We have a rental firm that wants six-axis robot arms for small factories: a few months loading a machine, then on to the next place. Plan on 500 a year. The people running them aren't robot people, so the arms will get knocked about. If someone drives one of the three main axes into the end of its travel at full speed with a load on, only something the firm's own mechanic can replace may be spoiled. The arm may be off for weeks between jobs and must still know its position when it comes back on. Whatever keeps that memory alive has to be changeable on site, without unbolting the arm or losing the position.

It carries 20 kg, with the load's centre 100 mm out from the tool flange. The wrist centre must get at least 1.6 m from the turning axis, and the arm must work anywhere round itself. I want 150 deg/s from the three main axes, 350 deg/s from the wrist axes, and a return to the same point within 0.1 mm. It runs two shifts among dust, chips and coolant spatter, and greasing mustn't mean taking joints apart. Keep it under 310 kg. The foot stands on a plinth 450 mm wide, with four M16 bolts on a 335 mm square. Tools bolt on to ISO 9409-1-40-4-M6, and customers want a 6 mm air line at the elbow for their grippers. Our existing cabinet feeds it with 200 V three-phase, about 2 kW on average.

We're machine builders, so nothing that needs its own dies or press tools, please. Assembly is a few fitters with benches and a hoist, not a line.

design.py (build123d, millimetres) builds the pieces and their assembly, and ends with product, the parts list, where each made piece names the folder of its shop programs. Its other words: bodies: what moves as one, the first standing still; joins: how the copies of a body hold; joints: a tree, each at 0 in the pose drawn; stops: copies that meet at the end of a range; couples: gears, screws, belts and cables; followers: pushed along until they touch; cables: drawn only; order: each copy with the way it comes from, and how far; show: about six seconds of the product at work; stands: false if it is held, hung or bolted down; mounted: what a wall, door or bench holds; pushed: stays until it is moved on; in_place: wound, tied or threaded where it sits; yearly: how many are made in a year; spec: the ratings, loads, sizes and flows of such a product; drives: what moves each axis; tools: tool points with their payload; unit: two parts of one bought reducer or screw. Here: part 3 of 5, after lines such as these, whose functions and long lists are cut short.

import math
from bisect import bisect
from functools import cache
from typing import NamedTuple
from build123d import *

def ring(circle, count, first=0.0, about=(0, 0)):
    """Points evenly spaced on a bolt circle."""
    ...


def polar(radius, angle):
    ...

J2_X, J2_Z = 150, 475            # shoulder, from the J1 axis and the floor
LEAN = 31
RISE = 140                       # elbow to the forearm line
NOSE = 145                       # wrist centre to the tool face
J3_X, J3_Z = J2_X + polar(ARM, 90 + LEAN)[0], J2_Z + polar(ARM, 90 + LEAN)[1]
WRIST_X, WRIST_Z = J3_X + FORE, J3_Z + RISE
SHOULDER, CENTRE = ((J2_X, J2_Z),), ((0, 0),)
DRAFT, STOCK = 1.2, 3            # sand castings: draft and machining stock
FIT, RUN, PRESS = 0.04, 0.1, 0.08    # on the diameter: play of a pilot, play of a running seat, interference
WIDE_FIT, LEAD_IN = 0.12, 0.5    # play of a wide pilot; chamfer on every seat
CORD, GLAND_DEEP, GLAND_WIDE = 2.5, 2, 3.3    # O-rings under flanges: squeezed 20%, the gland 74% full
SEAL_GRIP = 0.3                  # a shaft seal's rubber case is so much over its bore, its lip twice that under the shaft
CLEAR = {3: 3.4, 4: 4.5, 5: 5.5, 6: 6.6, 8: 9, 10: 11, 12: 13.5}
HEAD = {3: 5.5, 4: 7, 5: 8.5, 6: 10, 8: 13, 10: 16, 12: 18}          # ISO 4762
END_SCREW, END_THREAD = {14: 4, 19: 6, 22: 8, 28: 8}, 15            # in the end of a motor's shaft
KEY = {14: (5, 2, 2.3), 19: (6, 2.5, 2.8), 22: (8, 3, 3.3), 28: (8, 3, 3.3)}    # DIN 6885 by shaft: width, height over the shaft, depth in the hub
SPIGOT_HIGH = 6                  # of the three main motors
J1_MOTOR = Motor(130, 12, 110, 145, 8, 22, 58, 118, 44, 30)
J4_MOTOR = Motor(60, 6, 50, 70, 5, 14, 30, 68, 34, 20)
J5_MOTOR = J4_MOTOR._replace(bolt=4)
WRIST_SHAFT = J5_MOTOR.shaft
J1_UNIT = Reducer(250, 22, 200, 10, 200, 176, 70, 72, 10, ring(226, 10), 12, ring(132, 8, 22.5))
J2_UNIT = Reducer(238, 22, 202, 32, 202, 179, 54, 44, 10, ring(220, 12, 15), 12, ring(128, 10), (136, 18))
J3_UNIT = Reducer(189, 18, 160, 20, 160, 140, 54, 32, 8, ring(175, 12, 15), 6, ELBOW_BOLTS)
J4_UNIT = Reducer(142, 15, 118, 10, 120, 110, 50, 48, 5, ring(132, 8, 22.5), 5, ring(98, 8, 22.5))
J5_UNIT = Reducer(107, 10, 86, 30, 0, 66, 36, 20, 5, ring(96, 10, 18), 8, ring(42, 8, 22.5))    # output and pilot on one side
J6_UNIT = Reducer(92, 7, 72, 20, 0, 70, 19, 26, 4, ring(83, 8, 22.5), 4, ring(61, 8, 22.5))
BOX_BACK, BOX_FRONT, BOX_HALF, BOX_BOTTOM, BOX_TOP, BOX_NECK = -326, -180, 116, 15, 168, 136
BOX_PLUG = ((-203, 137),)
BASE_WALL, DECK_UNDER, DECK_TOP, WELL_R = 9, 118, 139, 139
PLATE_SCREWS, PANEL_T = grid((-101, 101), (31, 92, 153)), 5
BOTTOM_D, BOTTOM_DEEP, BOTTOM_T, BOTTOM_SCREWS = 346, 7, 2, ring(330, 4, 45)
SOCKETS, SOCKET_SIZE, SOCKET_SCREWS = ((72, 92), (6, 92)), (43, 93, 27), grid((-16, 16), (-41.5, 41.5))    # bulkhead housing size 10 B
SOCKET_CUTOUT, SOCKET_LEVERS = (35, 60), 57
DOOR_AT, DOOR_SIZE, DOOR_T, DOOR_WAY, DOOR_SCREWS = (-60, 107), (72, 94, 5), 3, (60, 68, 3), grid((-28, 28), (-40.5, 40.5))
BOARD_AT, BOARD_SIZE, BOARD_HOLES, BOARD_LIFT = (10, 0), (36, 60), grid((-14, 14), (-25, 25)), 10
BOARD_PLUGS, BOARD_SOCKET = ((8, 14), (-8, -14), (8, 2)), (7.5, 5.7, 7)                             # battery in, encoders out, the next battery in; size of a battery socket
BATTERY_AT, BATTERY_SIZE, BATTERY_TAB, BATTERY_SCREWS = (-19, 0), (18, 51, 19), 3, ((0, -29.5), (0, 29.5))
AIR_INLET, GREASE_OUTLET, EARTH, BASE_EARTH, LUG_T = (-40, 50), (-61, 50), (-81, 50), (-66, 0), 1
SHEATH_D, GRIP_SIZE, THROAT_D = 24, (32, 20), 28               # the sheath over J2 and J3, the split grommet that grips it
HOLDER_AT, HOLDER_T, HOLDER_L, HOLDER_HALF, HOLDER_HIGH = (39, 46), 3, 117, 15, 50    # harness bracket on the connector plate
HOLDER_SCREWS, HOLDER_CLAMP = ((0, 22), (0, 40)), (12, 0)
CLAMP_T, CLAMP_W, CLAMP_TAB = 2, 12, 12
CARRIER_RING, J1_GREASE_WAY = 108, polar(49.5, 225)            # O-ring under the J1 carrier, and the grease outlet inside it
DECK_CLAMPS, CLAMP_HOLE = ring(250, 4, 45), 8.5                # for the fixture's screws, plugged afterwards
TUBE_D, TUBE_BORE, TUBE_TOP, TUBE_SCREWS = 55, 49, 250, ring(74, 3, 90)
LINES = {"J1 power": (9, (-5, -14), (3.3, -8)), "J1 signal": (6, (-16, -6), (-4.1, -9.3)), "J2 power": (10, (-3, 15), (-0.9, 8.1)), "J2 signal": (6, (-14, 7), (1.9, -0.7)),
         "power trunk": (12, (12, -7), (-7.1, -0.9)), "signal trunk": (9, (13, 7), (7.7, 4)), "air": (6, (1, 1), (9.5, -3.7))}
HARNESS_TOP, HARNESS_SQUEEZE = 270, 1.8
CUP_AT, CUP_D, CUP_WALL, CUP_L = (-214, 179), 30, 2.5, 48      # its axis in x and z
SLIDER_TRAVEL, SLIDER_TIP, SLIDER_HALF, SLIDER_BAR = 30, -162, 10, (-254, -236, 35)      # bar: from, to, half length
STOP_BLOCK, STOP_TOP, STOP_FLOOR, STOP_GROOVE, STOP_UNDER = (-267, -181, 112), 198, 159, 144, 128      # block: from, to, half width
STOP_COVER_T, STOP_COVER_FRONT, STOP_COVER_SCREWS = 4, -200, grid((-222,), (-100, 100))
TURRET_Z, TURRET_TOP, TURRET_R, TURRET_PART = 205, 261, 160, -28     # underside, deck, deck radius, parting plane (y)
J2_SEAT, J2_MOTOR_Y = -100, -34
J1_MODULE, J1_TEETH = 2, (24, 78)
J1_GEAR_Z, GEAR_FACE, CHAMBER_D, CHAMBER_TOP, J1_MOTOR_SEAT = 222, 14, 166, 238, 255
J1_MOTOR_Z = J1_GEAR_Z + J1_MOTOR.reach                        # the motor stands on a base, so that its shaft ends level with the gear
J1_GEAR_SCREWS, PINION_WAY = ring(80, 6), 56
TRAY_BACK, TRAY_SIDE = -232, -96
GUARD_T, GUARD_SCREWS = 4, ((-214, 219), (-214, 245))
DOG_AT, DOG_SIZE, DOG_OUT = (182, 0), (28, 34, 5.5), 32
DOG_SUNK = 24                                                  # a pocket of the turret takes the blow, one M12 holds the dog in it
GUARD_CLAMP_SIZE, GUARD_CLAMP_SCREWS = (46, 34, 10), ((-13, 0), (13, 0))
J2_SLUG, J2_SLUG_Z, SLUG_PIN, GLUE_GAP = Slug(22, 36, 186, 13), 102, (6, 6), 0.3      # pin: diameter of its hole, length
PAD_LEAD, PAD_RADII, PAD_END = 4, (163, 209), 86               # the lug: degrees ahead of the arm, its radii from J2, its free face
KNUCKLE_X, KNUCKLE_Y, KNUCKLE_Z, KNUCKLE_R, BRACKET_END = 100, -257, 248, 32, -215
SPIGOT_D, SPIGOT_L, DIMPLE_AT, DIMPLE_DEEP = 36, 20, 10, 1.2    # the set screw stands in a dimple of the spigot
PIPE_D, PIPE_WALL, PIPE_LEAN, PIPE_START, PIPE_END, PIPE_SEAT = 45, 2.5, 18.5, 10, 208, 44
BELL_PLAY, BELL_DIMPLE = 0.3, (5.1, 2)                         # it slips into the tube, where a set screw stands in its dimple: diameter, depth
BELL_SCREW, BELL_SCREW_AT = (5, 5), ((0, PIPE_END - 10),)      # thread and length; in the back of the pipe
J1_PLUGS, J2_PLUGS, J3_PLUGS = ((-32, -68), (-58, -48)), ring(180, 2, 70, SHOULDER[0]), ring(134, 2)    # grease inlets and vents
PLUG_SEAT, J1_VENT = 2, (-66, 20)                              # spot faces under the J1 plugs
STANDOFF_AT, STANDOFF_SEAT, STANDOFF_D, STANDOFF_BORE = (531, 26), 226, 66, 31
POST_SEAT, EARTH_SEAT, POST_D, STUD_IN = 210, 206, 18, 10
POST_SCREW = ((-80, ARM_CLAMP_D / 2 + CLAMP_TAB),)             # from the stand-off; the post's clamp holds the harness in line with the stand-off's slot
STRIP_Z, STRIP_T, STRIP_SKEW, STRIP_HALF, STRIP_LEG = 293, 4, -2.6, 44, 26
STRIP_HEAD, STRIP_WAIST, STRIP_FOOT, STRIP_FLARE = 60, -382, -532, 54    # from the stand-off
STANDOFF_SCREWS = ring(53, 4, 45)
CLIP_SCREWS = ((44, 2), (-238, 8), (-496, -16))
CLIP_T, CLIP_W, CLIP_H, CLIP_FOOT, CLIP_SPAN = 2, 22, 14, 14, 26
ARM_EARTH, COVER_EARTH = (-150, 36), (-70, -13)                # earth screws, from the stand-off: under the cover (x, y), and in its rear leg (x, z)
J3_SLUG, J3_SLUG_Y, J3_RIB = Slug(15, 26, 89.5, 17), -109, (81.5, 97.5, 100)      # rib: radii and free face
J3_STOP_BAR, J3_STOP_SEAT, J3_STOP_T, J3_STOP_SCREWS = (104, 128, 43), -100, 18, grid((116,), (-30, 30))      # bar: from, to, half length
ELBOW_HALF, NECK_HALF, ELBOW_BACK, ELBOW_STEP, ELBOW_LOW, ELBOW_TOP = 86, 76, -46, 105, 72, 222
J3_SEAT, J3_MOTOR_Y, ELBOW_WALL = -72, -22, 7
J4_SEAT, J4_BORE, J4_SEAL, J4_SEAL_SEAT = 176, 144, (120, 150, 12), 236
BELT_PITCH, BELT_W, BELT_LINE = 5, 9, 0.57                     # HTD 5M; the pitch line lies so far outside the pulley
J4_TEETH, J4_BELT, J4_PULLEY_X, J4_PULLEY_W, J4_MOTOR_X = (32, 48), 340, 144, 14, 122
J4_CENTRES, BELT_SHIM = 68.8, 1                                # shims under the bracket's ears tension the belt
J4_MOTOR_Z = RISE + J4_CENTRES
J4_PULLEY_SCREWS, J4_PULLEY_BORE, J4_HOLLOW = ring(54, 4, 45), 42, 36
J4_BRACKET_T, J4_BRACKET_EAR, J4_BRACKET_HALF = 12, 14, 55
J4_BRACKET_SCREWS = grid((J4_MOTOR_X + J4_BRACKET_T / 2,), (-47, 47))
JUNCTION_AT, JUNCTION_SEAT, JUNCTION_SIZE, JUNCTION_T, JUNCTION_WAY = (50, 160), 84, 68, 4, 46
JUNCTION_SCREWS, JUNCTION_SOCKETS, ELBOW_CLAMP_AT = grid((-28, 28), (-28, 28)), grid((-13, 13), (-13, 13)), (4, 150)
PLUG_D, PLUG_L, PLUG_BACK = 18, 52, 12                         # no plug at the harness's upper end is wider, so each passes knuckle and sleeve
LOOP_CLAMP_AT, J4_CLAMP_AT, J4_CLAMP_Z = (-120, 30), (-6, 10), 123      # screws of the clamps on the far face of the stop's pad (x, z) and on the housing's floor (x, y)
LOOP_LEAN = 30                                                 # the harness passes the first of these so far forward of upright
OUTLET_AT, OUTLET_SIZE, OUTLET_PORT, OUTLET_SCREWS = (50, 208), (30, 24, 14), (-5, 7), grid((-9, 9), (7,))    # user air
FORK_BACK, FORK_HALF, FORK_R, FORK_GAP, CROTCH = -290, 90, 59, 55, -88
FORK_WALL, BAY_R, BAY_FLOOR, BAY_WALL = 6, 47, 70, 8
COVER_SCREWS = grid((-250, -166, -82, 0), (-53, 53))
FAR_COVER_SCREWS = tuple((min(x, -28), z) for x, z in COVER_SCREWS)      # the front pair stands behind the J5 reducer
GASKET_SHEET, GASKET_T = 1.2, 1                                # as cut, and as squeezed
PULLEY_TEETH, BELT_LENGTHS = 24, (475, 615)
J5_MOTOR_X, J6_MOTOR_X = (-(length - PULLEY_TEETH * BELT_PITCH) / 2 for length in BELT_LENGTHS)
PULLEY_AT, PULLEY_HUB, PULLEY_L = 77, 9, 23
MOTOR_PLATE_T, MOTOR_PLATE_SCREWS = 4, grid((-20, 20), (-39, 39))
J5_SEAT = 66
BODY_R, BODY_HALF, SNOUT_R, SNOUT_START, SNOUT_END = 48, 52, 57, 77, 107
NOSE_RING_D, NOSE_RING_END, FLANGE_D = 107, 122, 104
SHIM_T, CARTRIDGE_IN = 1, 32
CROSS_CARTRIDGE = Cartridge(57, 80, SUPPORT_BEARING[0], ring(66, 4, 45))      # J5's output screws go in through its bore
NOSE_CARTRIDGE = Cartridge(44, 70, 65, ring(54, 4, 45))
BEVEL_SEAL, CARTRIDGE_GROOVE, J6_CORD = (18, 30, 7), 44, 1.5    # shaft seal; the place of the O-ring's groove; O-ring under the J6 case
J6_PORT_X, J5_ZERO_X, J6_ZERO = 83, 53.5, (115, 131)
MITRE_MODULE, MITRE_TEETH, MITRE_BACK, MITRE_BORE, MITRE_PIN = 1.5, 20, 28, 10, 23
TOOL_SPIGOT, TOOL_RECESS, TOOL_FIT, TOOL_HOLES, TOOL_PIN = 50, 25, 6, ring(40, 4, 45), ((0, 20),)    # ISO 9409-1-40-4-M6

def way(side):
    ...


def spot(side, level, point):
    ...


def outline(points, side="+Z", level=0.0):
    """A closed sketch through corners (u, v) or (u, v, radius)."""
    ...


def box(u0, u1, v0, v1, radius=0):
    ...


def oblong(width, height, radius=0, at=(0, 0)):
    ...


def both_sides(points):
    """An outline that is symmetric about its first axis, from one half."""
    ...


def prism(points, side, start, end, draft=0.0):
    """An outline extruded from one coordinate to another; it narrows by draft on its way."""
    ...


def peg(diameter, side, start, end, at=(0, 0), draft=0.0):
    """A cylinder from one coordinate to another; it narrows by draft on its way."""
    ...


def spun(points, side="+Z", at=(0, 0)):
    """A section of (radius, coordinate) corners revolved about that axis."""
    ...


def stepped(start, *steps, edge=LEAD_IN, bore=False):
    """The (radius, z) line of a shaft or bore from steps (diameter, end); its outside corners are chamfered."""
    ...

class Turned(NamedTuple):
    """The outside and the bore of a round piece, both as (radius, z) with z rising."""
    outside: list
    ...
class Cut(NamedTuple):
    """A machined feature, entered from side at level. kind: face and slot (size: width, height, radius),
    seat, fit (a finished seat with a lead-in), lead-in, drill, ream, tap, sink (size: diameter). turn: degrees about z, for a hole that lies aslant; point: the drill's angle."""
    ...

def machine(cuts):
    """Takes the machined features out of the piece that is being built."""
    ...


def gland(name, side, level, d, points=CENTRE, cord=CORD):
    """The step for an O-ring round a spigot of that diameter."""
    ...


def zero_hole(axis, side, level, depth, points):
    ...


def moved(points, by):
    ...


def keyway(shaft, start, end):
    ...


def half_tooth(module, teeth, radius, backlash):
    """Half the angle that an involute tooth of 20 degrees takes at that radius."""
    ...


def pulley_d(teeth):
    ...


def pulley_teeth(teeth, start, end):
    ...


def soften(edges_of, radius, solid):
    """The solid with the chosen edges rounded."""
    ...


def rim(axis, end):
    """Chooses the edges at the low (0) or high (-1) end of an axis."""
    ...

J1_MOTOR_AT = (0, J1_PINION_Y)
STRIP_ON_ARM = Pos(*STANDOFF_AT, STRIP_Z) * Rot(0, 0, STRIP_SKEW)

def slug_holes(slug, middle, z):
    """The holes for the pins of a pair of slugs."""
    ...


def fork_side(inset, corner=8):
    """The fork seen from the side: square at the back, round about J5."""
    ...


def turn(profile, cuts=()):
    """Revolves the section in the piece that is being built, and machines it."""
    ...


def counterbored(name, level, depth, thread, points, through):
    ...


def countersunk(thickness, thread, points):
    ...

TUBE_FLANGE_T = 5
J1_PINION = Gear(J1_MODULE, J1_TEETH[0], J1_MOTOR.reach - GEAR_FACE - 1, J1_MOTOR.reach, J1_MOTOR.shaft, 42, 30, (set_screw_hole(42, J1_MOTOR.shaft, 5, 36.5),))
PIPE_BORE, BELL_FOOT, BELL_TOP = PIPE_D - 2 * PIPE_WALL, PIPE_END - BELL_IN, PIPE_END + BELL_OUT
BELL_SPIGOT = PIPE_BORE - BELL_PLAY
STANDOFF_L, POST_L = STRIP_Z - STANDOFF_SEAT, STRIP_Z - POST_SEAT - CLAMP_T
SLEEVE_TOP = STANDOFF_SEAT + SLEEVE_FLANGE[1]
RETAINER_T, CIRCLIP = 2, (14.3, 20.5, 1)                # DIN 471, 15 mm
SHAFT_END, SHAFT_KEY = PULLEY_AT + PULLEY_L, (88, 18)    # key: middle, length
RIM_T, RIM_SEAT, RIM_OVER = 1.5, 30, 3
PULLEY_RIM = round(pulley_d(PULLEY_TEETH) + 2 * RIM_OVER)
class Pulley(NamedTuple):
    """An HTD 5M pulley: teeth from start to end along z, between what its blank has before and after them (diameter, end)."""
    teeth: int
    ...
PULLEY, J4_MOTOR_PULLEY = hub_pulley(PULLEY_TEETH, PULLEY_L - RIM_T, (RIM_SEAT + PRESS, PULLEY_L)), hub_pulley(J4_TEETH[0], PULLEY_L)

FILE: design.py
J4_PULLEY = Pulley(J4_TEETH[1], ((round(pulley_d(J4_TEETH[1]) + 2 * RIM_OVER), RIM_T),), J4_PULLEY_W, (), J4_PULLEY_BORE, countersunk(J4_PULLEY_W, 4, J4_PULLEY_SCREWS))
PULLEY_FLANGE = Turned(stepped(PULLEY_L - RIM_T, (PULLEY_RIM, PULLEY_L), edge=0), stepped(PULLEY_L - RIM_T, (RIM_SEAT, PULLEY_L), edge=0, bore=True))


def belt_pulley(pulley):
    with BuildPart() as wheel:
        turn(pulley.blank(-RIM_OVER), pulley.cuts)
        add(pulley_teeth(pulley.teeth, pulley.start, pulley.end) - peg(pulley_d(pulley.teeth) - 2 * RIM_OVER - 1, "+Z", 0, PULLEY_L))
        if pulley.bore in KEY:
            add(keyway(pulley.bore, 0, PULLEY_L), mode=Mode.SUBTRACT)
    return wheel.part


def make_pulley():
    return belt_pulley(PULLEY)


def make_j4_motor_pulley():
    return belt_pulley(J4_MOTOR_PULLEY)


def make_j4_pulley():
    return belt_pulley(J4_PULLEY)


def make_pulley_flange():
    with BuildPart() as flange:
        turn(PULLEY_FLANGE)
    return flange.part


J6_OUT, NOSE_SINK, FLANGE_SINK = SNOUT_END + J6_UNIT.out, 117.5, 133
NOSE_RING = Turned(stepped(SNOUT_END + 0.3, (NOSE_RING_D, NOSE_RING_END), edge=1),
                   stepped(SNOUT_END + 0.3, (J6_UNIT.flange + RUN, SNOUT_END + J6_UNIT.thick), (J6_UNIT.carrier + 1, NOSE_RING_END), bore=True))
NOSE_RING_CUTS = [*counterbored("Screws", NOSE_RING_END, NOSE_RING_END - NOSE_SINK, 4, J6_UNIT.case_points, NOSE_RING_END - SNOUT_END - J6_UNIT.thick),
                  zero_hole("J6", "+X", NOSE_RING_D / 2, 4, ((0, J6_ZERO[0]),))]
TOOL_FLANGE = Turned([*stepped(J6_OUT - 3, (FLANGE_D, NOSE - TOOL_FIT), edge=1.5), (TOOL_SPIGOT / 2 - 0.01, NOSE - TOOL_FIT), (TOOL_SPIGOT / 2 - 0.01, NOSE - LEAD_IN), (TOOL_SPIGOT / 2 - LEAD_IN, NOSE)],
                     stepped(J6_OUT - 3, (J6_UNIT.carrier, J6_OUT), (16, NOSE - TOOL_FIT), (TOOL_RECESS, NOSE), bore=True))
TOOL_FLANGE_CUTS = [*counterbored("Reducer screws", NOSE - TOOL_FIT, NOSE - TOOL_FIT - FLANGE_SINK, 4, J6_UNIT.out_points, NOSE - TOOL_FIT - J6_OUT),
                    Cut("Tool screws", "tap", "+Z", NOSE, 11, 6, TOOL_HOLES), Cut("Tool pin", "ream", "+Z", NOSE, 8, 6, TOOL_PIN),
                    zero_hole("J6", "+X", FLANGE_D / 2, 6, ((0, J6_ZERO[1]),))]


def make_nose_ring():
    with BuildPart() as nose:
        turn(NOSE_RING, NOSE_RING_CUTS)
    return nose.part

def make_tool_flange():
    with BuildPart() as flange:
        turn(TOOL_FLANGE, TOOL_FLANGE_CUTS)
    return flange.part


# ================================================================ milled blocks
DOG_HIGH, DOG_SINK, GUARD_SINK = DOG_SUNK + DOG_OUT, 13, 6.5
STOP_DOG, STOP_DOG_CUTS = oblong(DOG_SIZE[0] - FIT, DOG_SIZE[1] - FIT, DOG_SIZE[2] + 0.5), counterbored("Screw", DOG_HIGH, DOG_SINK, 12, CENTRE, DOG_HIGH)
GUARD_CLAMP, GUARD_CLAMP_CUTS = oblong(*GUARD_CLAMP_SIZE[:2], 3), counterbored("Screws", GUARD_CLAMP_SIZE[2], GUARD_SINK, 6, GUARD_CLAMP_SCREWS, GUARD_CLAMP_SIZE[2])
SLIDER_PLAY = 0.2      # on each side; the slider is drawn from its top down, with x along its buffers
SLIDER_TOP, SLIDER_HIGH = STOP_TOP - SLIDER_PLAY, STOP_TOP - STOP_GROOVE - 1
BAR_BACK, BAR_FRONT, STEM_END = (x - CUP_AT[0] for x in (SLIDER_BAR[0] + SLIDER_PLAY, SLIDER_BAR[1] - SLIDER_PLAY, SLIDER_TIP))
STOP_SLIDER = [(v, u, r) for u, v, r in both_sides([(BAR_BACK, SLIDER_BAR[2], 3), (BAR_FRONT, SLIDER_BAR[2], 3), (BAR_FRONT, SLIDER_HALF, 6.5), (STEM_END, SLIDER_HALF, 3)])]
STOP_SLIDER_CUTS = [Cut("Step under the stem", "slot", "+Z", SLIDER_HIGH, SLIDER_HIGH - SLIDER_TOP + STOP_FLOOR, (60, 90, 11), ((0, BAR_FRONT + 45),)),
                    Cut("Buffer screws", "tap", "+X", SLIDER_HALF, 2 * SLIDER_HALF + 2, 6, ((0, SLIDER_TOP - CUP_AT[1]),))]
J3_STOP_ROOT = J3_SLUG.seat((J3_STOP_BAR[0] - J3_SLUG.seat(0, 0, 1)[0]) / math.cos(math.radians(J3_SLUG.spread)), 0, 1)
ELBOW_STOP = both_sides([(*J3_SLUG.seat(J3_RIB[0], 0, 1), 1), (*J3_STOP_ROOT, 5.3), (J3_STOP_BAR[0], J3_STOP_BAR[2] - FIT, 2), (J3_STOP_BAR[1], J3_STOP_BAR[2] - FIT, 2)])
ELBOW_STOP_CUTS = [Cut("Screws", "drill", "+Z", J3_STOP_T, J3_STOP_T + 1, CLEAR[12], J3_STOP_SCREWS), *slug_holes(J3_SLUG, 0, J3_STOP_SEAT - J3_SLUG_Y)]
MOTOR_BASE_H = SPIGOT_HIGH + J1_MOTOR_Z - J1_MOTOR_SEAT      # with its spigot
J1_MOTOR_BASE = oblong(J1_MOTOR.square, J1_MOTOR.square, 9)
J1_MOTOR_BASE_CUTS = [gland("Motor gland", "+Z", MOTOR_BASE_H, J1_MOTOR.pilot), Cut("Motor pilot", "fit", "+Z", MOTOR_BASE_H - GLAND_DEEP, SPIGOT_HIGH + 1 - GLAND_DEEP, J1_MOTOR.pilot),
                      Cut("Pinion way", "seat", "+Z", MOTOR_BASE_H - SPIGOT_HIGH - 1, MOTOR_BASE_H - SPIGOT_HIGH, PINION_WAY),
                      Cut("Screws", "drill", "+Z", MOTOR_BASE_H, MOTOR_BASE_H - SPIGOT_HIGH + 1, CLEAR[J1_MOTOR.bolt], ring(J1_MOTOR.circle, 4, 45))]
EAR_LOW = ELBOW_TOP + BELT_SHIM - J4_MOTOR_Z
J4_BRACKET = [(v, u, r) for u, v, r in both_sides([(-34, 35, 4), (EAR_LOW, 35, 3.5), (EAR_LOW, J4_BRACKET_HALF, 0), (EAR_LOW + J4_BRACKET_EAR, J4_BRACKET_HALF, 0),
                                                   (EAR_LOW + J4_BRACKET_EAR, 35, 3.5), (36, 35, 4)])]
J4_BRACKET_CUTS = [Cut("Motor pilot", "fit", "+Z", J4_BRACKET_T, J4_BRACKET_T + 9, J4_MOTOR.pilot),
                   Cut("Motor screws", "tap", "+Z", J4_BRACKET_T, J4_BRACKET_T + 2, 5, ring(J4_MOTOR.circle, 4, 45)),
                   Cut("Ear screws", "drill", "+Y", EAR_LOW + J4_BRACKET_EAR, J4_BRACKET_EAR + 1, CLEAR[5], tuple((y, J4_BRACKET_T / 2) for _, y in J4_BRACKET_SCREWS))]


def block(points, height, cuts):
    with BuildPart() as piece:
        extrude(outline(points), height, dir=(0, 0, 1))
        machine(cuts)
    return piece.part


def make_stop_dog():
    return block(STOP_DOG, DOG_HIGH, STOP_DOG_CUTS)


def make_guard_clamp():
    return block(GUARD_CLAMP, GUARD_CLAMP_SIZE[2], GUARD_CLAMP_CUTS)


def make_stop_slider():
    return block(STOP_SLIDER, SLIDER_HIGH, STOP_SLIDER_CUTS)


def make_elbow_stop():
    return block(ELBOW_STOP, J3_STOP_T, ELBOW_STOP_CUTS)


def make_j1_motor_base():
    with BuildPart() as base:
        extrude(outline(J1_MOTOR_BASE, "+Z", SPIGOT_HIGH), MOTOR_BASE_H - SPIGOT_HIGH, dir=(0, 0, 1))
        add(peg(spigot(J1_MOTOR.pilot), "+Z", 0, SPIGOT_HIGH))
        machine(J1_MOTOR_BASE_CUTS)
    return base.part


def make_j4_bracket():
    return block(J4_BRACKET, J4_BRACKET_T, J4_BRACKET_CUTS)


# ================================================================ sheet pieces
class Flat(NamedTuple):
    """A flat blank: outline (corners, or a diameter), round holes (diameter, points), windows, and holes that are tapped (thread, points) or drilled (diameter, points) afterwards."""
    thickness: float
    shape: object
    holes: tuple = ()
    windows: tuple = ()
    taps: tuple = ()
    drilled: tuple = ()


def sheet(flat):
    """Extrudes a blank in the piece that is being built."""
    add(prism(flat.shape, "+Z", 0, flat.thickness) if isinstance(flat.shape, list) else peg(flat.shape, "+Z", 0, flat.thickness))
    cutouts = [peg(d, "+Z", 0, flat.thickness, p) for d, points in (*flat.holes, *flat.taps, *flat.drilled) for p in points] + [prism(w, "+Z", 0, flat.thickness) for w in flat.windows]
    add(cutouts, mode=Mode.SUBTRACT)


def flat_piece(flat):
    with BuildPart() as piece:
        sheet(flat)
    return piece.part


PANEL = Flat(PANEL_T, box(-108, 108, 24, 160, 5), ((CLEAR[5], PLATE_SCREWS), (10.5, (AIR_INLET, GREASE_OUTLET))),
             (*(oblong(*SOCKET_CUTOUT, 3, at) for at in SOCKETS), oblong(*DOOR_WAY, DOOR_AT)),
             ((4, sum((moved(SOCKET_SCREWS, at) for at in SOCKETS), ()) + moved(DOOR_SCREWS, DOOR_AT)), (5, (EARTH, *moved(HOLDER_SCREWS, HOLDER_AT)))))
BATTERY_HATCH = Flat(DOOR_T, oblong(*DOOR_SIZE), ((CLEAR[4], DOOR_SCREWS),), (), ((4, moved(BATTERY_SCREWS, BATTERY_AT)),), ((4.2, moved(BOARD_HOLES, BOARD_AT)),))
HATCH_GASKET = Flat(GASKET_SHEET, oblong(*DOOR_SIZE), ((CLEAR[4], DOOR_SCREWS),), (oblong(*DOOR_WAY),))
BOTTOM_PLATE = Flat(BOTTOM_T, BOTTOM_D - 2, ((CLEAR[5], BOTTOM_SCREWS), (4, CENTRE)))       # with a weep hole
HOLDER = Flat(HOLDER_T, box(0, HOLDER_L, -HOLDER_HALF, HOLDER_HALF), taps=((4, (HOLDER_CLAMP,)),))
HOLDER_CUTS = [Cut("Foot screws", "drill", "+X", HOLDER_L + 2 * HOLDER_T, HOLDER_T + 1, CLEAR[5], HOLDER_SCREWS)]
JUNCTION_PLATE = Flat(JUNCTION_T, oblong(JUNCTION_SIZE, JUNCTION_SIZE, 5), ((CLEAR[4], JUNCTION_SCREWS),), taps=((16, JUNCTION_SOCKETS),))
BELT_SHIM_FLAT = Flat(BELT_SHIM, oblong(J4_BRACKET_T, 14, 1), ((CLEAR[5], CENTRE),))
STOP_COVER = Flat(STOP_COVER_T, box(STOP_BLOCK[0] + 1, STOP_COVER_FRONT, 1 - STOP_BLOCK[2], STOP_BLOCK[2] - 1, 5), drilled=((CLEAR[4], STOP_COVER_SCREWS),))
STOP_COVER_CUTS = countersunk(STOP_COVER_T, 4, STOP_COVER_SCREWS)
CABLE_GUARD = Flat(GUARD_T, [(-341, 204, 2), (-198, 204, 2), (-198, 257, 3), (-210, 265, 10), (-315, 264, 60), (-341, 270, 1)], ((CLEAR[6], GUARD_SCREWS),))
SHIM, CROSS_SHIM = (Flat(SHIM_T, size.d, ((size.pilot + 0.6, CENTRE), (CLEAR[4], size.screws))) for size in (NOSE_CARTRIDGE, CROSS_CARTRIDGE))
RETAINER, CROSS_RETAINER = (Flat(RETAINER_T, size.d, ((24, CENTRE), (CLEAR[4], size.screws))) for size in (NOSE_CARTRIDGE, CROSS_CARTRIDGE))
GASKET, FAR_GASKET = (Flat(GASKET_SHEET, fork_side(0.3), ((CLEAR[4], points),), (fork_side(FORK_R - BAY_R, 6),)) for points in (COVER_SCREWS, FAR_COVER_SCREWS))
TAB_ROOT, TAB_HALF, TAB_HIGH, JACK_Z = 31, 7, 25, 14
MOTOR_PLATE = Flat(MOTOR_PLATE_T, oblong(2 * TAB_ROOT, 91, 4), ((J5_MOTOR.pilot + 0.4, CENTRE),),
                   tuple(oblong(CLEAR[4] + 4, CLEAR[4], CLEAR[4] / 2, at) for at in MOTOR_PLATE_SCREWS), ((J5_MOTOR.bolt, ring(J5_MOTOR.circle, 4, 45)),))
TAB_BEND = TAB_ROOT + 3
STRIP_WEB = STRIP_HALF - 2 * STRIP_T
STRIP_FLAT = Flat(STRIP_T, [(STRIP_HEAD, -STRIP_WEB), (STRIP_HEAD, STRIP_WEB), (STRIP_WAIST, STRIP_WEB), (STRIP_WAIST, STRIP_WEB - 3, 2), (STRIP_WAIST - 5, STRIP_WEB - 3, 2),
                            (STRIP_WAIST - 5, STRIP_FLARE - 6, 2), (STRIP_FOOT + 14, STRIP_FLARE, 4), (STRIP_FOOT, -STRIP_HALF, 4), (STRIP_WAIST - 5, -STRIP_HALF, 2),
                            (STRIP_WAIST - 5, -STRIP_WEB + 3, 2), (STRIP_WAIST, -STRIP_WEB + 3, 2), (STRIP_WAIST, -STRIP_WEB)],
                  ((CLEAR[6], STANDOFF_SCREWS),), (), ((4, CLIP_SCREWS),))
STRIP_CUTS = [Cut("Earth screw", "tap", "+Y", STRIP_HALF, STRIP_T + 2, 5, (COVER_EARTH,))]
STRIP_POST_CUTS = countersunk(STRIP_T, 4, POST_SCREW)      # the post's screw lies flush


def make_connector_plate():
    return flat_piece(PANEL)


def make_bottom_plate():
    return flat_piece(BOTTOM_PLATE)


def make_cable_guard():
    return flat_piece(CABLE_GUARD)


def make_shim():
    return flat_piece(SHIM)


def make_retainer():
    return flat_piece(RETAINER)


def make_cross_shim():
    return flat_piece(CROSS_SHIM)


def make_cross_retainer():
    return flat_piece(CROSS_RETAINER)


def make_gasket():
    return flat_piece(GASKET)


def make_far_gasket():
    return flat_piece(FAR_GASKET)


def make_junction_plate():
    return flat_piece(JUNCTION_PLATE)


def make_belt_shim():
    return flat_piece(BELT_SHIM_FLAT)


def make_stop_cover():
    with BuildPart() as cover:
        sheet(STOP_COVER)
        machine(STOP_COVER_CUTS[1:])
    return cover.part


def make_battery_hatch():
    return flat_piece(BATTERY_HATCH)


def make_hatch_gasket():
    return flat_piece(HATCH_GASKET)


def make_harness_bracket():
    t, root = HOLDER_T, HOLDER_L
    with BuildPart() as bracket:
        sheet(HOLDER)
        add(prism([(root - 1, 0), (root + 2 * t, 0, 2 * t), (root + 2 * t, HOLDER_HIGH), (root + t, HOLDER_HIGH), (root + t, t, t), (root - 1, t)], "+Y", -HOLDER_HALF, HOLDER_HALF))
        machine(HOLDER_CUTS)
    return bracket.part


def make_motor_plate():
    t = MOTOR_PLATE_T
    with BuildPart() as plate:
        sheet(MOTOR_PLATE)
        add(prism([(TAB_ROOT - 1, 0), (TAB_BEND + 2 * t, 0, 2 * t), (TAB_BEND + 2 * t, TAB_HIGH), (TAB_BEND + t, TAB_HIGH), (TAB_BEND + t, t, t), (TAB_ROOT - 1, t)], "+Y", -TAB_HALF, TAB_HALF))
        add(peg(4, "+X", TAB_BEND, TAB_BEND + 3 * t, (0, JACK_Z)), mode=Mode.SUBTRACT)
    return plate.part


def make_cable_cover():
    t = STRIP_T
    with BuildPart() as cover:
        sheet(STRIP_FLAT)
        for s in (1, -1):
            leg = [(s * (STRIP_WEB - 1), t), (s * STRIP_HALF, t, 2 * t), (s * STRIP_HALF, t - STRIP_LEG), (s * (STRIP_HALF - t), t - STRIP_LEG), (s * (STRIP_HALF - t), 0, t), (s * (STRIP_WEB - 1), 0)]
            add(prism(leg, "+X", STRIP_WAIST, STRIP_HEAD))
        machine(STRIP_CUTS + STRIP_POST_CUTS)
    return cover.part


def make_hose_clip():
    t, wall, far = CLIP_T, CLIP_FOOT, CLIP_FOOT + CLIP_SPAN
    with BuildPart() as clip:
        section = [(-8, 0), (wall + t, 0, 2 * t), (wall + t, CLIP_H - t, 3 * t), (far - t, CLIP_H - t, 3 * t), (far - t, 0.5), (far, 0.5),
                   (far, CLIP_H, 4 * t), (wall, CLIP_H, 4 * t), (wall, t, t), (-8, t)]
        extrude(outline(section, "+Y"), CLIP_W / 2, both=True)
        Hole(CLEAR[4] / 2)
    return clip.part


# ================================================================ bought units, by their outside and the faces that mate
SEAM, OUTPUT_PORT = 2, 10      # the grease passes through the J2 and J3 reducers, and leaves by the middle of the output


def spigot(d):
    """The diameter that slides into a pilot bore of that size."""
    return d - (FIT if d <= 100 else WIDE_FIT)


def motor_section(motor, inset=0):
    """A square with its corners notched for the flange screws; the large frames have two grooves along each side."""
    half, notch = motor.square / 2 - inset, polar(motor.circle / 2, 45)[0] - HEAD[motor.bolt] / 2 - 1 - inset
    side = [(half, notch - 20), (half - 3, notch - 19), (half - 3, notch - 14), (half, notch - 13)] * (motor.square > 60) + [(half, notch - 2), (half - 2, notch)]
    corner = [*side, (notch, notch, 3), *(p[::-1] for p in side[::-1])]
    return [(p[0] * c - p[1] * s, p[0] * s + p[1] * c, *p[2:]) for c, s in ((1, 0), (0, 1), (-1, 0), (0, -1)) for p in corner]


def plugs(motor):
    """Where the power and the encoder cable leave a motor."""
    back = -motor.stator - motor.brake
    if motor.square > 60:
        return (-motor.square / 2 - 22, 0, back + motor.brake / 2), (-motor.square * 0.28 - 18, 0, back - motor.encoder / 2)
    return (-10, 22, back - 8), (-10, -22, back - 8)


@cache
def motor_stator(motor):
    with BuildPart() as stator:
        add(prism(oblong(motor.square, motor.square, motor.square / 14), "+Z", -motor.flange, 0))
        add(prism(motor_section(motor), "+Z", -motor.stator + SEAM, -motor.flange))
        add(prism(motor_section(motor, 1), "+Z", -motor.stator, -motor.stator + SEAM))
        add(peg(spigot(motor.pilot), "+Z", 0, SPIGOT_HIGH if motor.square > 60 else 3))
        add(peg(motor.shaft + RUN, "+Z", -motor.stator, 6), mode=Mode.SUBTRACT)
        add(peg(motor.square * 0.45 + 1, "+Z", -motor.stator + 10, -motor.flange - 8), mode=Mode.SUBTRACT)
        add([peg(CLEAR[motor.bolt], "+Z", -motor.flange, 0, p) for p in ring(motor.circle, 4, 45)], mode=Mode.SUBTRACT)
    return stator.part


@cache
def motor_rotor(motor):
    width, high, _ = KEY[motor.shaft]
    with BuildPart() as rotor:
        add(spun([(0, -motor.stator - motor.brake - 8), *stepped(-motor.stator - motor.brake - 8, (motor.shaft - FIT / 2, -motor.stator + 10.2), (motor.square * 0.45, -motor.flange - 8.2),
                                                                (motor.shaft - FIT / 2, motor.reach)), (0, motor.reach)]))
        add(prism(box(0, motor.shaft / 2 + high, -width / 2 + 0.01, width / 2 - 0.01), "+Z", 8, motor.reach - 2))
        add(peg(END_SCREW[motor.shaft], "+Z", motor.reach - END_THREAD, motor.reach), mode=Mode.SUBTRACT)
    return rotor.part


@cache
def motor_brake(motor):
    back, (x, y, z) = -motor.stator - motor.brake, plugs(motor)[0]
    with BuildPart() as brake:
        add(prism(motor_section(motor), "+Z", back, -motor.stator))
        add(prism(box(x, -motor.square / 2 + 1, -17, 17, 3), "+Z", z - 15, z + 15) if motor.square > 60 else prism(box(x, -x, y - 6, y + 6, 1), "+Z", z - 7, back))
        add(peg(motor.shaft + 1, "+Z", back, -motor.stator), mode=Mode.SUBTRACT)
    return brake.part


@cache
def motor_encoder(motor):
    back, (x, y, z) = -motor.stator - motor.brake, plugs(motor)[1]
    with BuildPart() as encoder:
        if motor.square > 60:
            add(soften(rim(Axis.Z, 0), 4, peg(motor.square * 0.56, "+Z", back - motor.encoder, back)))
            add(prism(box(x, 0, -10, 10, 2), "+Z", z - 8, z + 8))
        else:
            add(prism(oblong(44, 30, 8), "+Z", back - motor.encoder, back))
            add(prism(box(x, -x, y - 6, -10, 1), "+Z", z - 7, back))
        add(peg(motor.shaft + 1, "+Z", back - 9, back), mode=Mode.SUBTRACT)
    return encoder.part


@cache
def reducer_case(unit):
    """Flange, pilot and body, with the race of the main bearing."""
    bore, race = unit.carrier / 2 + RUN / 2, min(unit.pilot, unit.body or unit.flange) / 2 - 3
    r, body, pilot = unit.flange / 2, unit.body / 2, spigot(unit.pilot) / 2
    with BuildPart() as case:
        if unit is J5_UNIT:
            add(spun([(unit.input / 2 + RUN, -unit.thick), (r, -unit.thick), (r, 0), (pilot, 0), (pilot, unit.rear - 1), (pilot - 1, unit.rear),
                      (bore, unit.rear), (bore, 18), (race, 18), (race, 10), (bore, 10), (bore, 0), (unit.input / 2 + RUN, 0)]))
        else:
            front = [(body, unit.thick), (body, unit.out - 7), (body - 1, unit.out - 6), (bore, unit.out - 6)] if unit.body else [(bore, unit.thick)]
            floor = -unit.rear + 4 if unit.body else -1
            back = -unit.rear - sum(unit.stage[1:])
            stage = [(unit.stage[0] / 2, back), (unit.stage[0] / 2, -unit.rear)] if unit.stage else []
            add(spun([(unit.input / 2 + RUN, back), *stage, (pilot - 1, -unit.rear), (pilot, -unit.rear + 1), (pilot, 0), (r, 0), (r, unit.thick), *front,
                      (bore, unit.thick - 2), (bore + 2, unit.thick - 2), (bore + 2, 1), (bore, 1), (bore, floor), (unit.input / 2 + RUN, floor)]))
        add([peg(CLEAR[unit.case_bolt], "+Z", -unit.thick if unit is J5_UNIT else 0, unit.thick, p) for p in unit.case_points], mode=Mode.SUBTRACT)
    return case.part


def output_thread(unit):
    return 2 * unit.out_bolt + 3


@cache
def reducer_output(unit):
    """The carrier or output flange, with its tapped holes."""
    r, inner = spigot(unit.carrier) / 2, unit.input / 2 + 1
    floor, (low, high) = (0.1, (10.05, 17.95)) if unit is J5_UNIT else ((-unit.rear + 4.1 if unit.body else -0.9), (1.05, unit.thick - 2.05))
    middle = [(inner, unit.out)] if unit in (J1_UNIT, J4_UNIT) else [(0, unit.out), (0, unit.out - output_thread(unit) - 1), (inner, unit.out - output_thread(unit) - 1)]
    with BuildPart() as output:
        add(spun([(inner, floor), (r, floor), (r, low), (r + 1.9, low), (r + 1.9, high), (r, high), (r, unit.out - LEAD_IN), (r - LEAD_IN, unit.out), *middle]))
        add([peg(unit.out_bolt, "+Z", unit.out - output_thread(unit), unit.out, p) for p in unit.out_points], mode=Mode.SUBTRACT)
        if unit in (J2_UNIT, J3_UNIT):
            add(peg(OUTPUT_PORT, "+Z", 0, unit.out), mode=Mode.SUBTRACT)
    return output.part


def hollow_input(unit, wheel, points, thread, bore, length):
    """The hollow input shaft of J1 and J4, with the flange that takes the gear or pulley."""
    face = -unit.rear - (7 if unit is J1_UNIT else 8)
    with BuildPart() as shaft:
        add(spun([(bore / 2, face - 4), (wheel.bore / 2 - FIT / 2, face - 4), (wheel.bore / 2 - FIT / 2, face), (math.hypot(*points[0]) + 6, face), (math.hypot(*points[0]) + 6, -unit.rear - 0.1),
                  (unit.input / 2, -unit.rear - 0.1), (unit.input / 2, -unit.rear + 4.1), (unit.input / 2 + 0.9, -unit.rear + 4.1), (unit.input / 2 + 0.9, length), (bore / 2, length)]))
        add([peg(thread, "+Z", face, -unit.rear, p) for p in points], mode=Mode.SUBTRACT)
    return shaft.part


def keyed_input(unit, shaft, start, socket, web, end):
    """The input gear or wave generator, bored and keyed for the shaft that drives it, and screwed to its end."""
    d = END_SCREW[shaft]
    with BuildPart() as gear:
        turn(Turned(stepped(start, (unit.input, end)), stepped(start, (shaft, socket), (CLEAR[d], socket + web), (HEAD[d] + 1, end), edge=0, bore=True)))
        add(keyway(shaft, start, socket), mode=Mode.SUBTRACT)
    return gear.part


def j5_input():
    """The wave generator with its keyed input shaft."""
    end, shoulder = J5_SEAT - SHAFT_END, J5_SEAT - PULLEY_AT
    with BuildPart() as shaft:
        add(spun([(0, end), *stepped(end, (WRIST_SHAFT - FIT / 2, shoulder), (J5_UNIT.input, 0.1), (J5_UNIT.input + 1.8, 15), edge=0.3), (0, 15)]))
        add(prism(box(0, WRIST_SHAFT / 2 + 2, -2.49, 2.49), "+Z", end + 2, shoulder - 1))
    return shaft.part


def mitre_gear():
    """Straight mitre gear, drawn from the apex of its pitch cone, with a tooth on +x."""
    m, r, s = MITRE_MODULE, MITRE_MODULE * MITRE_TEETH / 2, math.sqrt(0.5)
    virtual, toe = MITRE_TEETH / s, 0.72
    heel = lambda h, k=1.0: ((r + h * s) * k, (r - h * s) * k)
    flank = []
    for h in (-1.25 * m, -0.6 * m, 0, 0.55 * m, 1.1 * m):
        radius = m * virtual / 2 + h
        turn_ = math.pi / virtual - half_tooth(m, virtual, radius, 0.14)
        flank.append((radius * math.cos(turn_) - m * virtual / 2, radius * math.sin(turn_)))
    flank = flank[::-1] + [(h, -t) for h, t in flank]
    near, far = ([(heel(h, k)[0], t * k, heel(h, k)[1]) for h, t in flank] for k in (0.6, 1.1))
    gap = Solid(Shell([Face(Wire.make_polygon(corners)) for corners in (near, far, *((near[k - 1], near[k], far[k], far[k - 1]) for k in range(len(near))))]))
    with BuildPart() as gear:
        add(spun([(MITRE_BORE / 2, heel(-2 * m, toe)[1]), heel(-2 * m, toe), heel(m, toe), heel(m), heel(-2.8 * m), (heel(-2.8 * m)[0], MITRE_BACK), (MITRE_BORE / 2, MITRE_BACK)]))
        add([gap.rotate(Axis.Z, (k + 0.5) * 360 / MITRE_TEETH) for k in range(MITRE_TEETH)], mode=Mode.SUBTRACT)
        add(peg(3, "+X", -15, 15, (0, MITRE_PIN)), mode=Mode.SUBTRACT)
    return gear.part


def bush(bore, outside, width):
    with BuildPart() as piece:
        revolve(outline(box(bore / 2, outside / 2, 0, width), "+Y"), Axis.Z)
    return piece.part


def bearing_rings(bore, outside, width):
    split = bore + (outside - bore) * 0.32
    return bush(bore, split, width), bush(split + RUN, outside, width)


def floating_rings(bore, outside, width):
    (inner, outer), balls = bearing_rings(bore, outside, width), bore + (outside - bore) * 0.7
    return inner + Pos(0, 0, 0.3 * width) * bush(bore + 1, balls, 0.4 * width), outer - peg(balls + RUN, "+Z", 0.3 * width - RUN / 2, 0.7 * width + RUN / 2)


def lip_seal(bore, outside, width):
    r, o = bore / 2, (outside + SEAL_GRIP) / 2
    with BuildPart() as seal:
        add(spun([(o, 0), (o, width), (o - 2, width), (o - 2, 2), (r + 3, 2), (r + 3, width - 1), (r + 1, width - 1), (r - SEAL_GRIP, width - 3), (r + 1, width - 5), (r + 1, 0)]))
    return seal.part


def o_ring(bore, cord=CORD):
    with BuildPart() as seal:
        Torus((bore + cord) / 2, cord / 2)
    return seal.part


def belt(motor_x, teeth=(PULLEY_TEETH, PULLEY_TEETH)):
    """A toothed belt from the motor's pulley to the one at the origin, drawn on its tooth roots without the teeth"""
    def loop(thick):
        small, large = (pulley_d(count) / 2 + thick for count in teeth)
        lean = 90 - math.degrees(math.asin((large - small) / motor_x))
        a, b, c, d = (Vector(x + polar(r, s * lean)[0], polar(r, s * lean)[1]) for x, r, s in ((0, large, 1), (motor_x, small, 1), (motor_x, small, -1), (0, large, -1)))
        return Face(Wire([Edge.make_line(a, b), Edge.make_three_point_arc(b, (motor_x - small, 0), c), Edge.make_line(c, d), Edge.make_three_point_arc(d, (large, 0), a)]))
    with BuildPart() as band:
        extrude(loop(1.7) - loop(0), BELT_W, dir=(0, 0, 1))
    return band.part


def socket():
    """Heavy-duty panel socket: the housing with its locking levers outside, the insert through the plate."""
    with BuildPart() as housing:
        add(prism(oblong(*SOCKET_SIZE[:2], 4), "+Z", 0, 4))
        add(prism(oblong(43, 73, 5), "+Z", 4, SOCKET_SIZE[2]))
        add([prism(oblong(24, 12, 5, (y, 16)), "+X", s * 20, s * SOCKET_LEVERS / 2) for s in (1, -1) for y in (-26, 26)])
        add(prism(oblong(34, 57, 3), "+Z", -20, 0))
        add(prism(oblong(35, 65, 3), "+Z", SOCKET_SIZE[2] - 14, SOCKET_SIZE[2]), mode=Mode.SUBTRACT)
        add([peg(CLEAR[4], "+Z", 0, 4, p) for p in SOCKET_SCREWS], mode=Mode.SUBTRACT)
    return housing.part


def panel_plug():
    """M12 panel socket with its plug on."""
    with BuildPart() as plug:
        with BuildSketch():
            RegularPolygon(9.5, 6, major_radius=False)
        extrude(amount=4)
        add(spun([(0, -PLUG_BACK), *stepped(-PLUG_BACK, (16, 2), (12, 10), (PLUG_D, 24), (15, PLUG_L - 8), (10, PLUG_L)), (0, PLUG_L)]))
    return plug.part


def harness_seal():
    """Split plug that closes the turret's centre bore and grips each line."""
    with BuildPart() as seal:
        add(spun([(0, TUBE_TOP + 3), *stepped(TUBE_TOP + 3, (TUBE_D + 3 + 2 * HARNESS_SQUEEZE, TURRET_TOP), (66, HARNESS_TOP)), (0, HARNESS_TOP)]))
        add([peg(d, "+Z", TUBE_TOP, HARNESS_TOP, lane) for d, lane, _ in LINES.values()], mode=Mode.SUBTRACT)
    return seal.part


def grease_union():
    with BuildPart() as union:
        with BuildSketch():
            RegularPolygon(5, 6, major_radius=False)
        extrude(amount=16)
        add(peg(6, "+Z", -7, 0))
        add(peg(3.5, "+Z", -7, 16), mode=Mode.SUBTRACT)
    return union.part


def battery_board():
    """The encoder back-up board with its two battery sockets; its other components are left out."""
    with BuildPart() as board:
        with BuildSketch():
            Rectangle(*BOARD_SIZE)
            with Locations(*BOARD_HOLES):
                Circle(1.6, mode=Mode.SUBTRACT)
        extrude(amount=1.6)
        add([prism(oblong(*BOARD_SOCKET[:2], at=at), "+Z", 1.6, 1.6 + BOARD_SOCKET[2]) for at in BOARD_PLUGS[::2]])
    return board.part


def battery():
    with BuildPart() as pack:
        add(prism(oblong(BATTERY_SIZE[0], DOOR_WAY[1] - 2, 3), "+Z", 0, BATTERY_TAB))
        add(soften(rim(Axis.Z, -1), 4, prism(oblong(*BATTERY_SIZE[:2], 5), "+Z", BATTERY_TAB, BATTERY_SIZE[2])))
        add([peg(CLEAR[4], "+Z", 0, BATTERY_TAB, p) for p in BATTERY_SCREWS], mode=Mode.SUBTRACT)
    return pack.part


def air_coupling():
    with BuildPart() as coupling:
        with BuildSketch():
            RegularPolygon(8, 6)
        extrude(amount=6)
        add(peg(10, "+Z", -12, 20))
        add(peg(4, "+Z", -12, 20), mode=Mode.SUBTRACT)
    return coupling.part


def air_outlet():
    """A block with a push-in port at each end of one passage."""
    with BuildPart() as outlet:
        add(prism(oblong(*OUTLET_SIZE[:2], 2), "+Z", 0, OUTLET_SIZE[2]))
        add([peg(6, "+X", -OUTLET_SIZE[0], OUTLET_SIZE[0], OUTLET_PORT), *(peg(CLEAR[4], "+Z", 0, OUTLET_SIZE[2], p) for p in OUTLET_SCREWS)], mode=Mode.SUBTRACT)
    return outlet.part


def clamp_centre(d):
    """Where a bundle of that diameter lies beside its clamp's screw."""
    return -d / 2 - CLAMP_TAB, -d / 2


def cable_clamp(d):
    """Rubber-lined P-clip round a bundle that runs along x."""
    (y, z), r = clamp_centre(d), d / 2 + CLAMP_T
    with BuildPart() as clamp:
        add(prism([(8, 0), (8, CLAMP_T), (y - r, CLAMP_T, r), (y - r, z - r, r), (y + r, z - r, r), (y + r, 0)], "+X", -CLAMP_W / 2, CLAMP_W / 2))
        add([peg(d, "+X", -CLAMP_W, CLAMP_W, (y, z)), peg(CLEAR[4], "+Z", 0, CLAMP_T)], mode=Mode.SUBTRACT)
    return clamp.part


def lock_nut():
    with BuildPart() as nut:
        with BuildSketch():
            RegularPolygon(8, 6, major_radius=False)
            Circle(5, mode=Mode.SUBTRACT)
        extrude(amount=5)
    return nut.part


def key():
    with BuildPart() as piece:
        add(prism(oblong(4.98, SHAFT_KEY[1] - 0.02, 2.49, (0, SHAFT_KEY[0])), "+X", WRIST_SHAFT / 2 - 3, WRIST_SHAFT / 2 + 2))
    return piece.part


def spring_pin(d, length):
    """ISO 8752, as it sits in its hole; the slot is left out"""
    with BuildPart() as pin:
        turn(Turned(stepped(0, (d + PRESS, length), edge=d / 10), stepped(0, (0.6 * d, length), edge=0, bore=True)))
    return pin.part


@cache
def screw(standard, d, length):
    """The origin lies under the head, or level with the top of a countersunk one; the shank points to -z."""
    r, top = d / 2, 0
    tip = [(0, -length), (r - 0.4, -length), (r, -length + 0.4)]
    if standard == "ISO4762":
        top, head = d, [(r, 0), (HEAD[d] / 2, 0), (HEAD[d] / 2, 0.9 * d), (HEAD[d] / 2 - 0.1 * d, d)]
    elif standard == "ISO7380":
        wide = {3: 5.7, 4: 7.6, 5: 9.5, 6: 10.5, 8: 14, 10: 17.5}[d] / 2
        top, head = 0.55 * d, [(r, 0), (wide, 0), (wide, 0.08 * d), (0.8 * wide, 0.34 * d), (0.42 * wide, 0.55 * d)]
    elif standard == "ISO4017":
        with BuildPart() as piece:
            add(spun([*tip, (r, 0), (0, 0)]))
            with BuildSketch():
                RegularPolygon(0.875 * d, 6, major_radius=False)
            extrude(amount=0.7 * d)
        return piece.part
    elif standard == "ISO10642":
        head = [(r, -0.62 * d), (1.12 * d, 0)]
    else:
        head = [(r, 0)]
    with BuildPart() as piece:
        add(spun([*tip, *head, (0, top)]))
        with BuildSketch(Plane.XY.offset(top)):
            RegularPolygon(d * {"ISO4762": 0.46, "ISO4026": 0.29}.get(standard, 0.35), 6)
        extrude(amount=-0.45 * d, mode=Mode.SUBTRACT)
    return piece.part

# ================================================================ places
def frame(origin, z, x):
    return Plane(origin, x_dir=x, z_dir=z).location


X, Y, Z = Vector(1, 0, 0), Vector(0, 1, 0), Vector(0, 0, 1)
WORLD, ELBOW, WRIST = Location(), Pos(J3_X, 0, J3_Z), Pos(WRIST_X, 0, WRIST_Z)
ALONG_ARM = Vector(polar(1, 90 + LEAN)[0], 0, polar(1, 90 + LEAN)[1])
LOWER_ARM = frame((J2_X, 0, J2_Z), -Y, ALONG_ARM)
STRIP = LOWER_ARM * STRIP_ON_ARM
PANEL_AT = frame((BOX_BACK - PANEL_T, 0, 0), X, Y)
J1_REDUCER, J1_DRIVE = frame((0, 0, TURRET_Z), -Z, X), frame((*J1_MOTOR_AT, J1_MOTOR_Z), -Z, Y)
J1_SHAFT = J1_DRIVE * Rot(0, 0, 180 / J1_TEETH[0])
J1_GEAR = Pos(0, 0, J1_GEAR_Z) * Rot(0, 0, 90)
J2_REDUCER, J2_DRIVE = frame((J2_X, J2_SEAT, J2_Z), -Y, X), frame((J2_X, J2_MOTOR_Y, J2_Z), -Y, Z)
J3_REDUCER, J3_DRIVE = ELBOW * frame((0, J3_SEAT, 0), -Y, X), ELBOW * frame((0, J3_MOTOR_Y, 0), -Y, -Z)
JUNCTION = ELBOW * frame((JUNCTION_AT[0], JUNCTION_SEAT, JUNCTION_AT[1]), Y, X)
ON_FOREARM = ELBOW * frame((0, 0, RISE), X, Y)
J4_REDUCER, J4_DRIVE = ON_FOREARM * Pos(0, 0, J4_SEAT), ELBOW * frame((J4_MOTOR_X, 0, J4_MOTOR_Z), X, Z)
J4_SHAFT = J4_DRIVE * Pos(0, 0, J4_PULLEY_X + J4_PULLEY_W - PULLEY_L - J4_MOTOR_X)
J4_INPUT = ELBOW * frame((J4_PULLEY_X + J4_PULLEY_W, 0, RISE), -X, Z)
FAR, NEAR, TOOL = WRIST * frame((0, 0, 0), Y, X), WRIST * frame((0, 0, 0), -Y, X), WRIST * frame((0, 0, 0), X, Y)
J5_REDUCER, J6_REDUCER = WRIST * frame((0, J5_SEAT, 0), -Y, X), TOOL * Pos(0, 0, SNOUT_END)
INPUT_WEB, WAVE_WEB = 18, 8
J5_DRIVE, J6_DRIVE = FAR * Pos(J5_MOTOR_X, 0, BAY_FLOOR), NEAR * Pos(J6_MOTOR_X, 0, BAY_FLOOR)
CARTRIDGES = (NEAR, TOOL)
SHAFTS = (NEAR * Rot(0, 0, 180), TOOL * Rot(0, 0, 180 / MITRE_TEETH))
PULLEYS = [place * Pos(0, 0, PULLEY_AT) for place in (FAR * Pos(J5_MOTOR_X, 0) * Rot(0, 0, 90), FAR, NEAR * Pos(J6_MOTOR_X, 0) * Rot(0, 0, 90), SHAFTS[0])]
BELT_AT = Pos(0, 0, PULLEY_AT + PULLEY_HUB + RIM_T + 1)
PIPE_WAY = Vector(polar(1, 90 + PIPE_LEAN)[0], 0, polar(1, 90 + PIPE_LEAN)[1])
KNUCKLE_AT = Vector(KNUCKLE_X, KNUCKLE_Y, KNUCKLE_Z)
DOG = frame((*DOG_AT, TURRET_Z + DOG_SUNK), -Z, X)
GUARD = frame((GUARD_SCREWS[0][0], TRAY_SIDE - GUARD_T, (GUARD_SCREWS[0][1] + GUARD_SCREWS[1][1]) / 2), -Y, Z)
PAD_BUFFERS = [LOWER_ARM * Rot(0, 0, hole.turn) * frame(spot(hole.side, hole.level, hole.points[0]), X.rotate(Axis.Y, DRAFT), Y) for hole in slug_holes(J2_SLUG, -PAD_LEAD, J2_SLUG_Z)]
J3_STOP = ELBOW * frame((0, J3_STOP_SEAT, 0), -Y, -X)
J3_BUFFERS = [J3_STOP * hole.places()[0] for hole in ELBOW_STOP_CUTS[1:]]
SLIDER = frame((CUP_AT[0], 0, SLIDER_TOP), -Z, Y)
J1_BUFFERS = [frame((CUP_AT[0], s * SLIDER_HALF, CUP_AT[1]), Y * s, X) for s in (1, -1)]
PIPE = frame(KNUCKLE_AT, PIPE_WAY, Y)
GRIPS = (PIPE * Pos(0, 0, BELL_FOOT), LOWER_ARM * Pos(*STANDOFF_AT, SLEEVE_TOP - GRIP_SIZE[1]))
CLIPS = [STRIP * Pos(*at, STRIP_T) * Rot(0, 0, 90) for at in CLIP_SCREWS]
DOOR = PANEL_AT * Pos(*DOOR_AT, -GASKET_T - DOOR_T)
BOARD = DOOR * Pos(*BOARD_AT, BOARD_LIFT)
ARM_POST = STRIP * Pos(*POST_SCREW[0], POST_SEAT - STRIP_Z)
HARNESS_BRACKET = frame((BOX_BACK + HOLDER_L + 2 * HOLDER_T, *HOLDER_AT), Z, -X)
ARM_CLAMP, BASE_CLAMP = ARM_POST * Pos(0, 0, POST_L), HARNESS_BRACKET * frame((*HOLDER_CLAMP, HOLDER_T + CLAMP_T), -Z, -X)
ELBOW_CLAMP = ELBOW * frame((ELBOW_CLAMP_AT[0], JUNCTION_SEAT + CLAMP_T, ELBOW_CLAMP_AT[1]), -Y, -Z)
LOOP_WAY = Z.rotate(Axis.Y, LOOP_LEAN)
LOOP_CLAMP = ELBOW * frame(spot("+Y", CLAMP_T, LOOP_CLAMP_AT), -Y, LOOP_WAY)
J4_CLAMP = ELBOW * frame((*J4_CLAMP_AT, J4_CLAMP_Z + CLAMP_T), -Z, -Y)
GREASE_UNION = frame((*J1_GREASE_WAY, DECK_UNDER), -Z, X)
JUNCTION_PLUGS = [JUNCTION * Pos(*at, JUNCTION_T) for at in JUNCTION_SOCKETS]      # J4 power, encoders, J5 power, J6 power
LUGS = (PANEL_AT * Pos(*EARTH, PANEL_T), frame((*BASE_EARTH, DECK_UNDER), -Z, X),
        STRIP * Pos(*ARM_EARTH, EARTH_SEAT - STRIP_Z), STRIP * frame((COVER_EARTH[0], STRIP_HALF, COVER_EARTH[1]), Y, X))
OUTLET = ELBOW * frame((OUTLET_AT[0], JUNCTION_SEAT, OUTLET_AT[1]), Y, X)
IN_GLAND = Pos(0, 0, GLAND_DEEP / 2)
IN_GROOVE, ON_FORK = Pos(0, 0, CARTRIDGE_GROOVE + GLAND_WIDE / 2), Pos(0, 0, FORK_HALF - (GASKET_SHEET - GASKET_T) / 2)


class Screws(NamedTuple):
    """Like screws with one job: the body that carries them, their size, and where each head bears."""
    body: str
    standard: str
    d: int
    length: int
    places: list
    finish: str = "blackened steel"


def heads(place, side, level, points):
    return [place * Plane(spot(side, level, p), z_dir=way(side)).location for p in points]


def flange_screws(body, place, motor, length):
    return Screws(body, CAP, motor.bolt, length, heads(place, "-Z", -motor.flange, ring(motor.circle, 4, 45)))


def case_screws(body, place, unit, length):
    return Screws(body, CAP, unit.case_bolt, length, heads(place, "+Z", unit.thick, unit.case_points))


def plug(body, place, cut, length, finish):
    """A set screw that closes a tapped way, just under its mouth."""
    return Screws(body, GRUB, cut.size, length, [place * mouth * Pos(0, 0, -1) for mouth in cut.places()], finish)


def set_screw(body, place, shaft, d, length, z):
    return Screws(body, GRUB, d, length, heads(place, "+X", shaft / 2 + KEY[shaft][1] + length, ((0, z),)))


CAP, BUTTON, SUNK, GRUB, HEX = "ISO4762", "ISO7380", "ISO10642", "ISO4026", "ISO4017"
BLUE, BLACK, ZINC = "#1d4fc4 paint", "#2b2a28 paint", "zinc steel"
# All screws go in with medium threadlocker, the plugs with thread sealant; elbow lid and connector plate lie on liquid gasket. None of these is drawn
SCREWS = {
    "J1 carrier screw": Screws("base", CAP, 12, 40, heads(WORLD, "-Z", DECK_UNDER, J1_UNIT.out_points)),
    "Centre tube screw": Screws("base", CAP, 5, 12, heads(WORLD, "-Z", DECK_UNDER - TUBE_FLANGE_T, TUBE_SCREWS)),
    "Bottom plate screw": Screws("base", BUTTON, 5, 10, heads(WORLD, "-Z", BOTTOM_DEEP - BOTTOM_T, BOTTOM_SCREWS)),
    "Connector plate screw": Screws("base", CAP, 5, 12, heads(PANEL_AT, "-Z", 0, PLATE_SCREWS)),
    "Socket screw": Screws("base", CAP, 4, 8, [h for at in SOCKETS for h in heads(PANEL_AT, "-Z", -4, moved(SOCKET_SCREWS, at))]),
    "Board screw": Screws("base", BUTTON, 3, 6, heads(BOARD, "+Z", 1.6, BOARD_HOLES)),
    "Battery screw": Screws("base", BUTTON, 4, 6, heads(DOOR, "+Z", DOOR_T + BATTERY_TAB, moved(BATTERY_SCREWS, BATTERY_AT))),
    "Hatch screw": Screws("base", CAP, 4, 8, heads(DOOR, "-Z", 0, DOOR_SCREWS)),
    "Stop cover screw": Screws("base", SUNK, 4, 12, heads(WORLD, "+Z", STOP_TOP + STOP_COVER_T, STOP_COVER_SCREWS)),
    "J1 buffer screw": Screws("stop slider", BUTTON, 6, 10, [h for place in J1_BUFFERS for h in heads(place, "+Z", CUP_WALL, CENTRE)]),
    "Plate earth screw": Screws("base", CAP, 5, 6, heads(LUGS[0], "+Z", LUG_T, CENTRE), ZINC),
    "Base earth screw": Screws("base", CAP, 5, 8, heads(LUGS[1], "+Z", LUG_T, CENTRE), ZINC),
    "Harness bracket screw": Screws("base", CAP, 5, 8, heads(HARNESS_BRACKET, "-X", HOLDER_L + HOLDER_T, HOLDER_SCREWS)),
    "Base clamp screw": Screws("base", CAP, 4, 6, heads(BASE_CLAMP, "-Z", 0, CENTRE)),
    "Deck plug": Screws("base", GRUB, 10, 10, heads(WORLD, "+Z", DECK_TOP + 1, DECK_CLAMPS), ZINC),
    "Vent plug": Screws("base", GRUB, 10, 10, heads(WORLD, "-Y", -BOX_HALF + 1, BOX_PLUG), ZINC),
    "J1 case screw": case_screws("turret", J1_REDUCER, J1_UNIT, 40),
    "J1 gear screw": Screws("J1 gear", SUNK, 5, 20, heads(J1_GEAR, "+Z", GEAR_FACE, J1_GEAR_SCREWS)),
    "J1 set screw": set_screw("J1 rotor", J1_SHAFT, J1_MOTOR.shaft, 5, 6, J1_PINION.cuts[0].points[0][1]),
    "J1 motor screw": flange_screws("turret", J1_DRIVE, J1_MOTOR, 45),
    "J1 grease plug": Screws("turret", BUTTON, 10, 16, heads(WORLD, "+Z", TURRET_TOP - PLUG_SEAT, J1_PLUGS), BLUE),
    "J1 vent plug": Screws("turret", GRUB, 10, 16, heads(WORLD, "+Z", TURRET_TOP, (J1_VENT,)), BLUE),
    "Dog screw": Screws("turret", CAP, 12, 60, heads(DOG, "+Z", DOG_HIGH - DOG_SINK, CENTRE)),
    "Guard screw": Screws("turret", CAP, 6, 16, heads(GUARD, "+Z", GUARD_CLAMP_SIZE[2] - GUARD_SINK, GUARD_CLAMP_SCREWS), BLUE),
    "Knuckle screw": Screws("turret", GRUB, 6, 8, heads(WORLD, "+X", KNUCKLE_X + SPIGOT_D / 2 - DIMPLE_DEEP + 8, ((BRACKET_END + DIMPLE_AT, KNUCKLE_Z),)), BLUE),
    "Bell mouth screw": Screws("turret", GRUB, *BELL_SCREW, heads(PIPE, "+Y", BELL_SPIGOT / 2 - BELL_DIMPLE[1] + BELL_SCREW[1], BELL_SCREW_AT), BLUE),
    "J2 case screw": case_screws("turret", J2_REDUCER, J2_UNIT, 40),
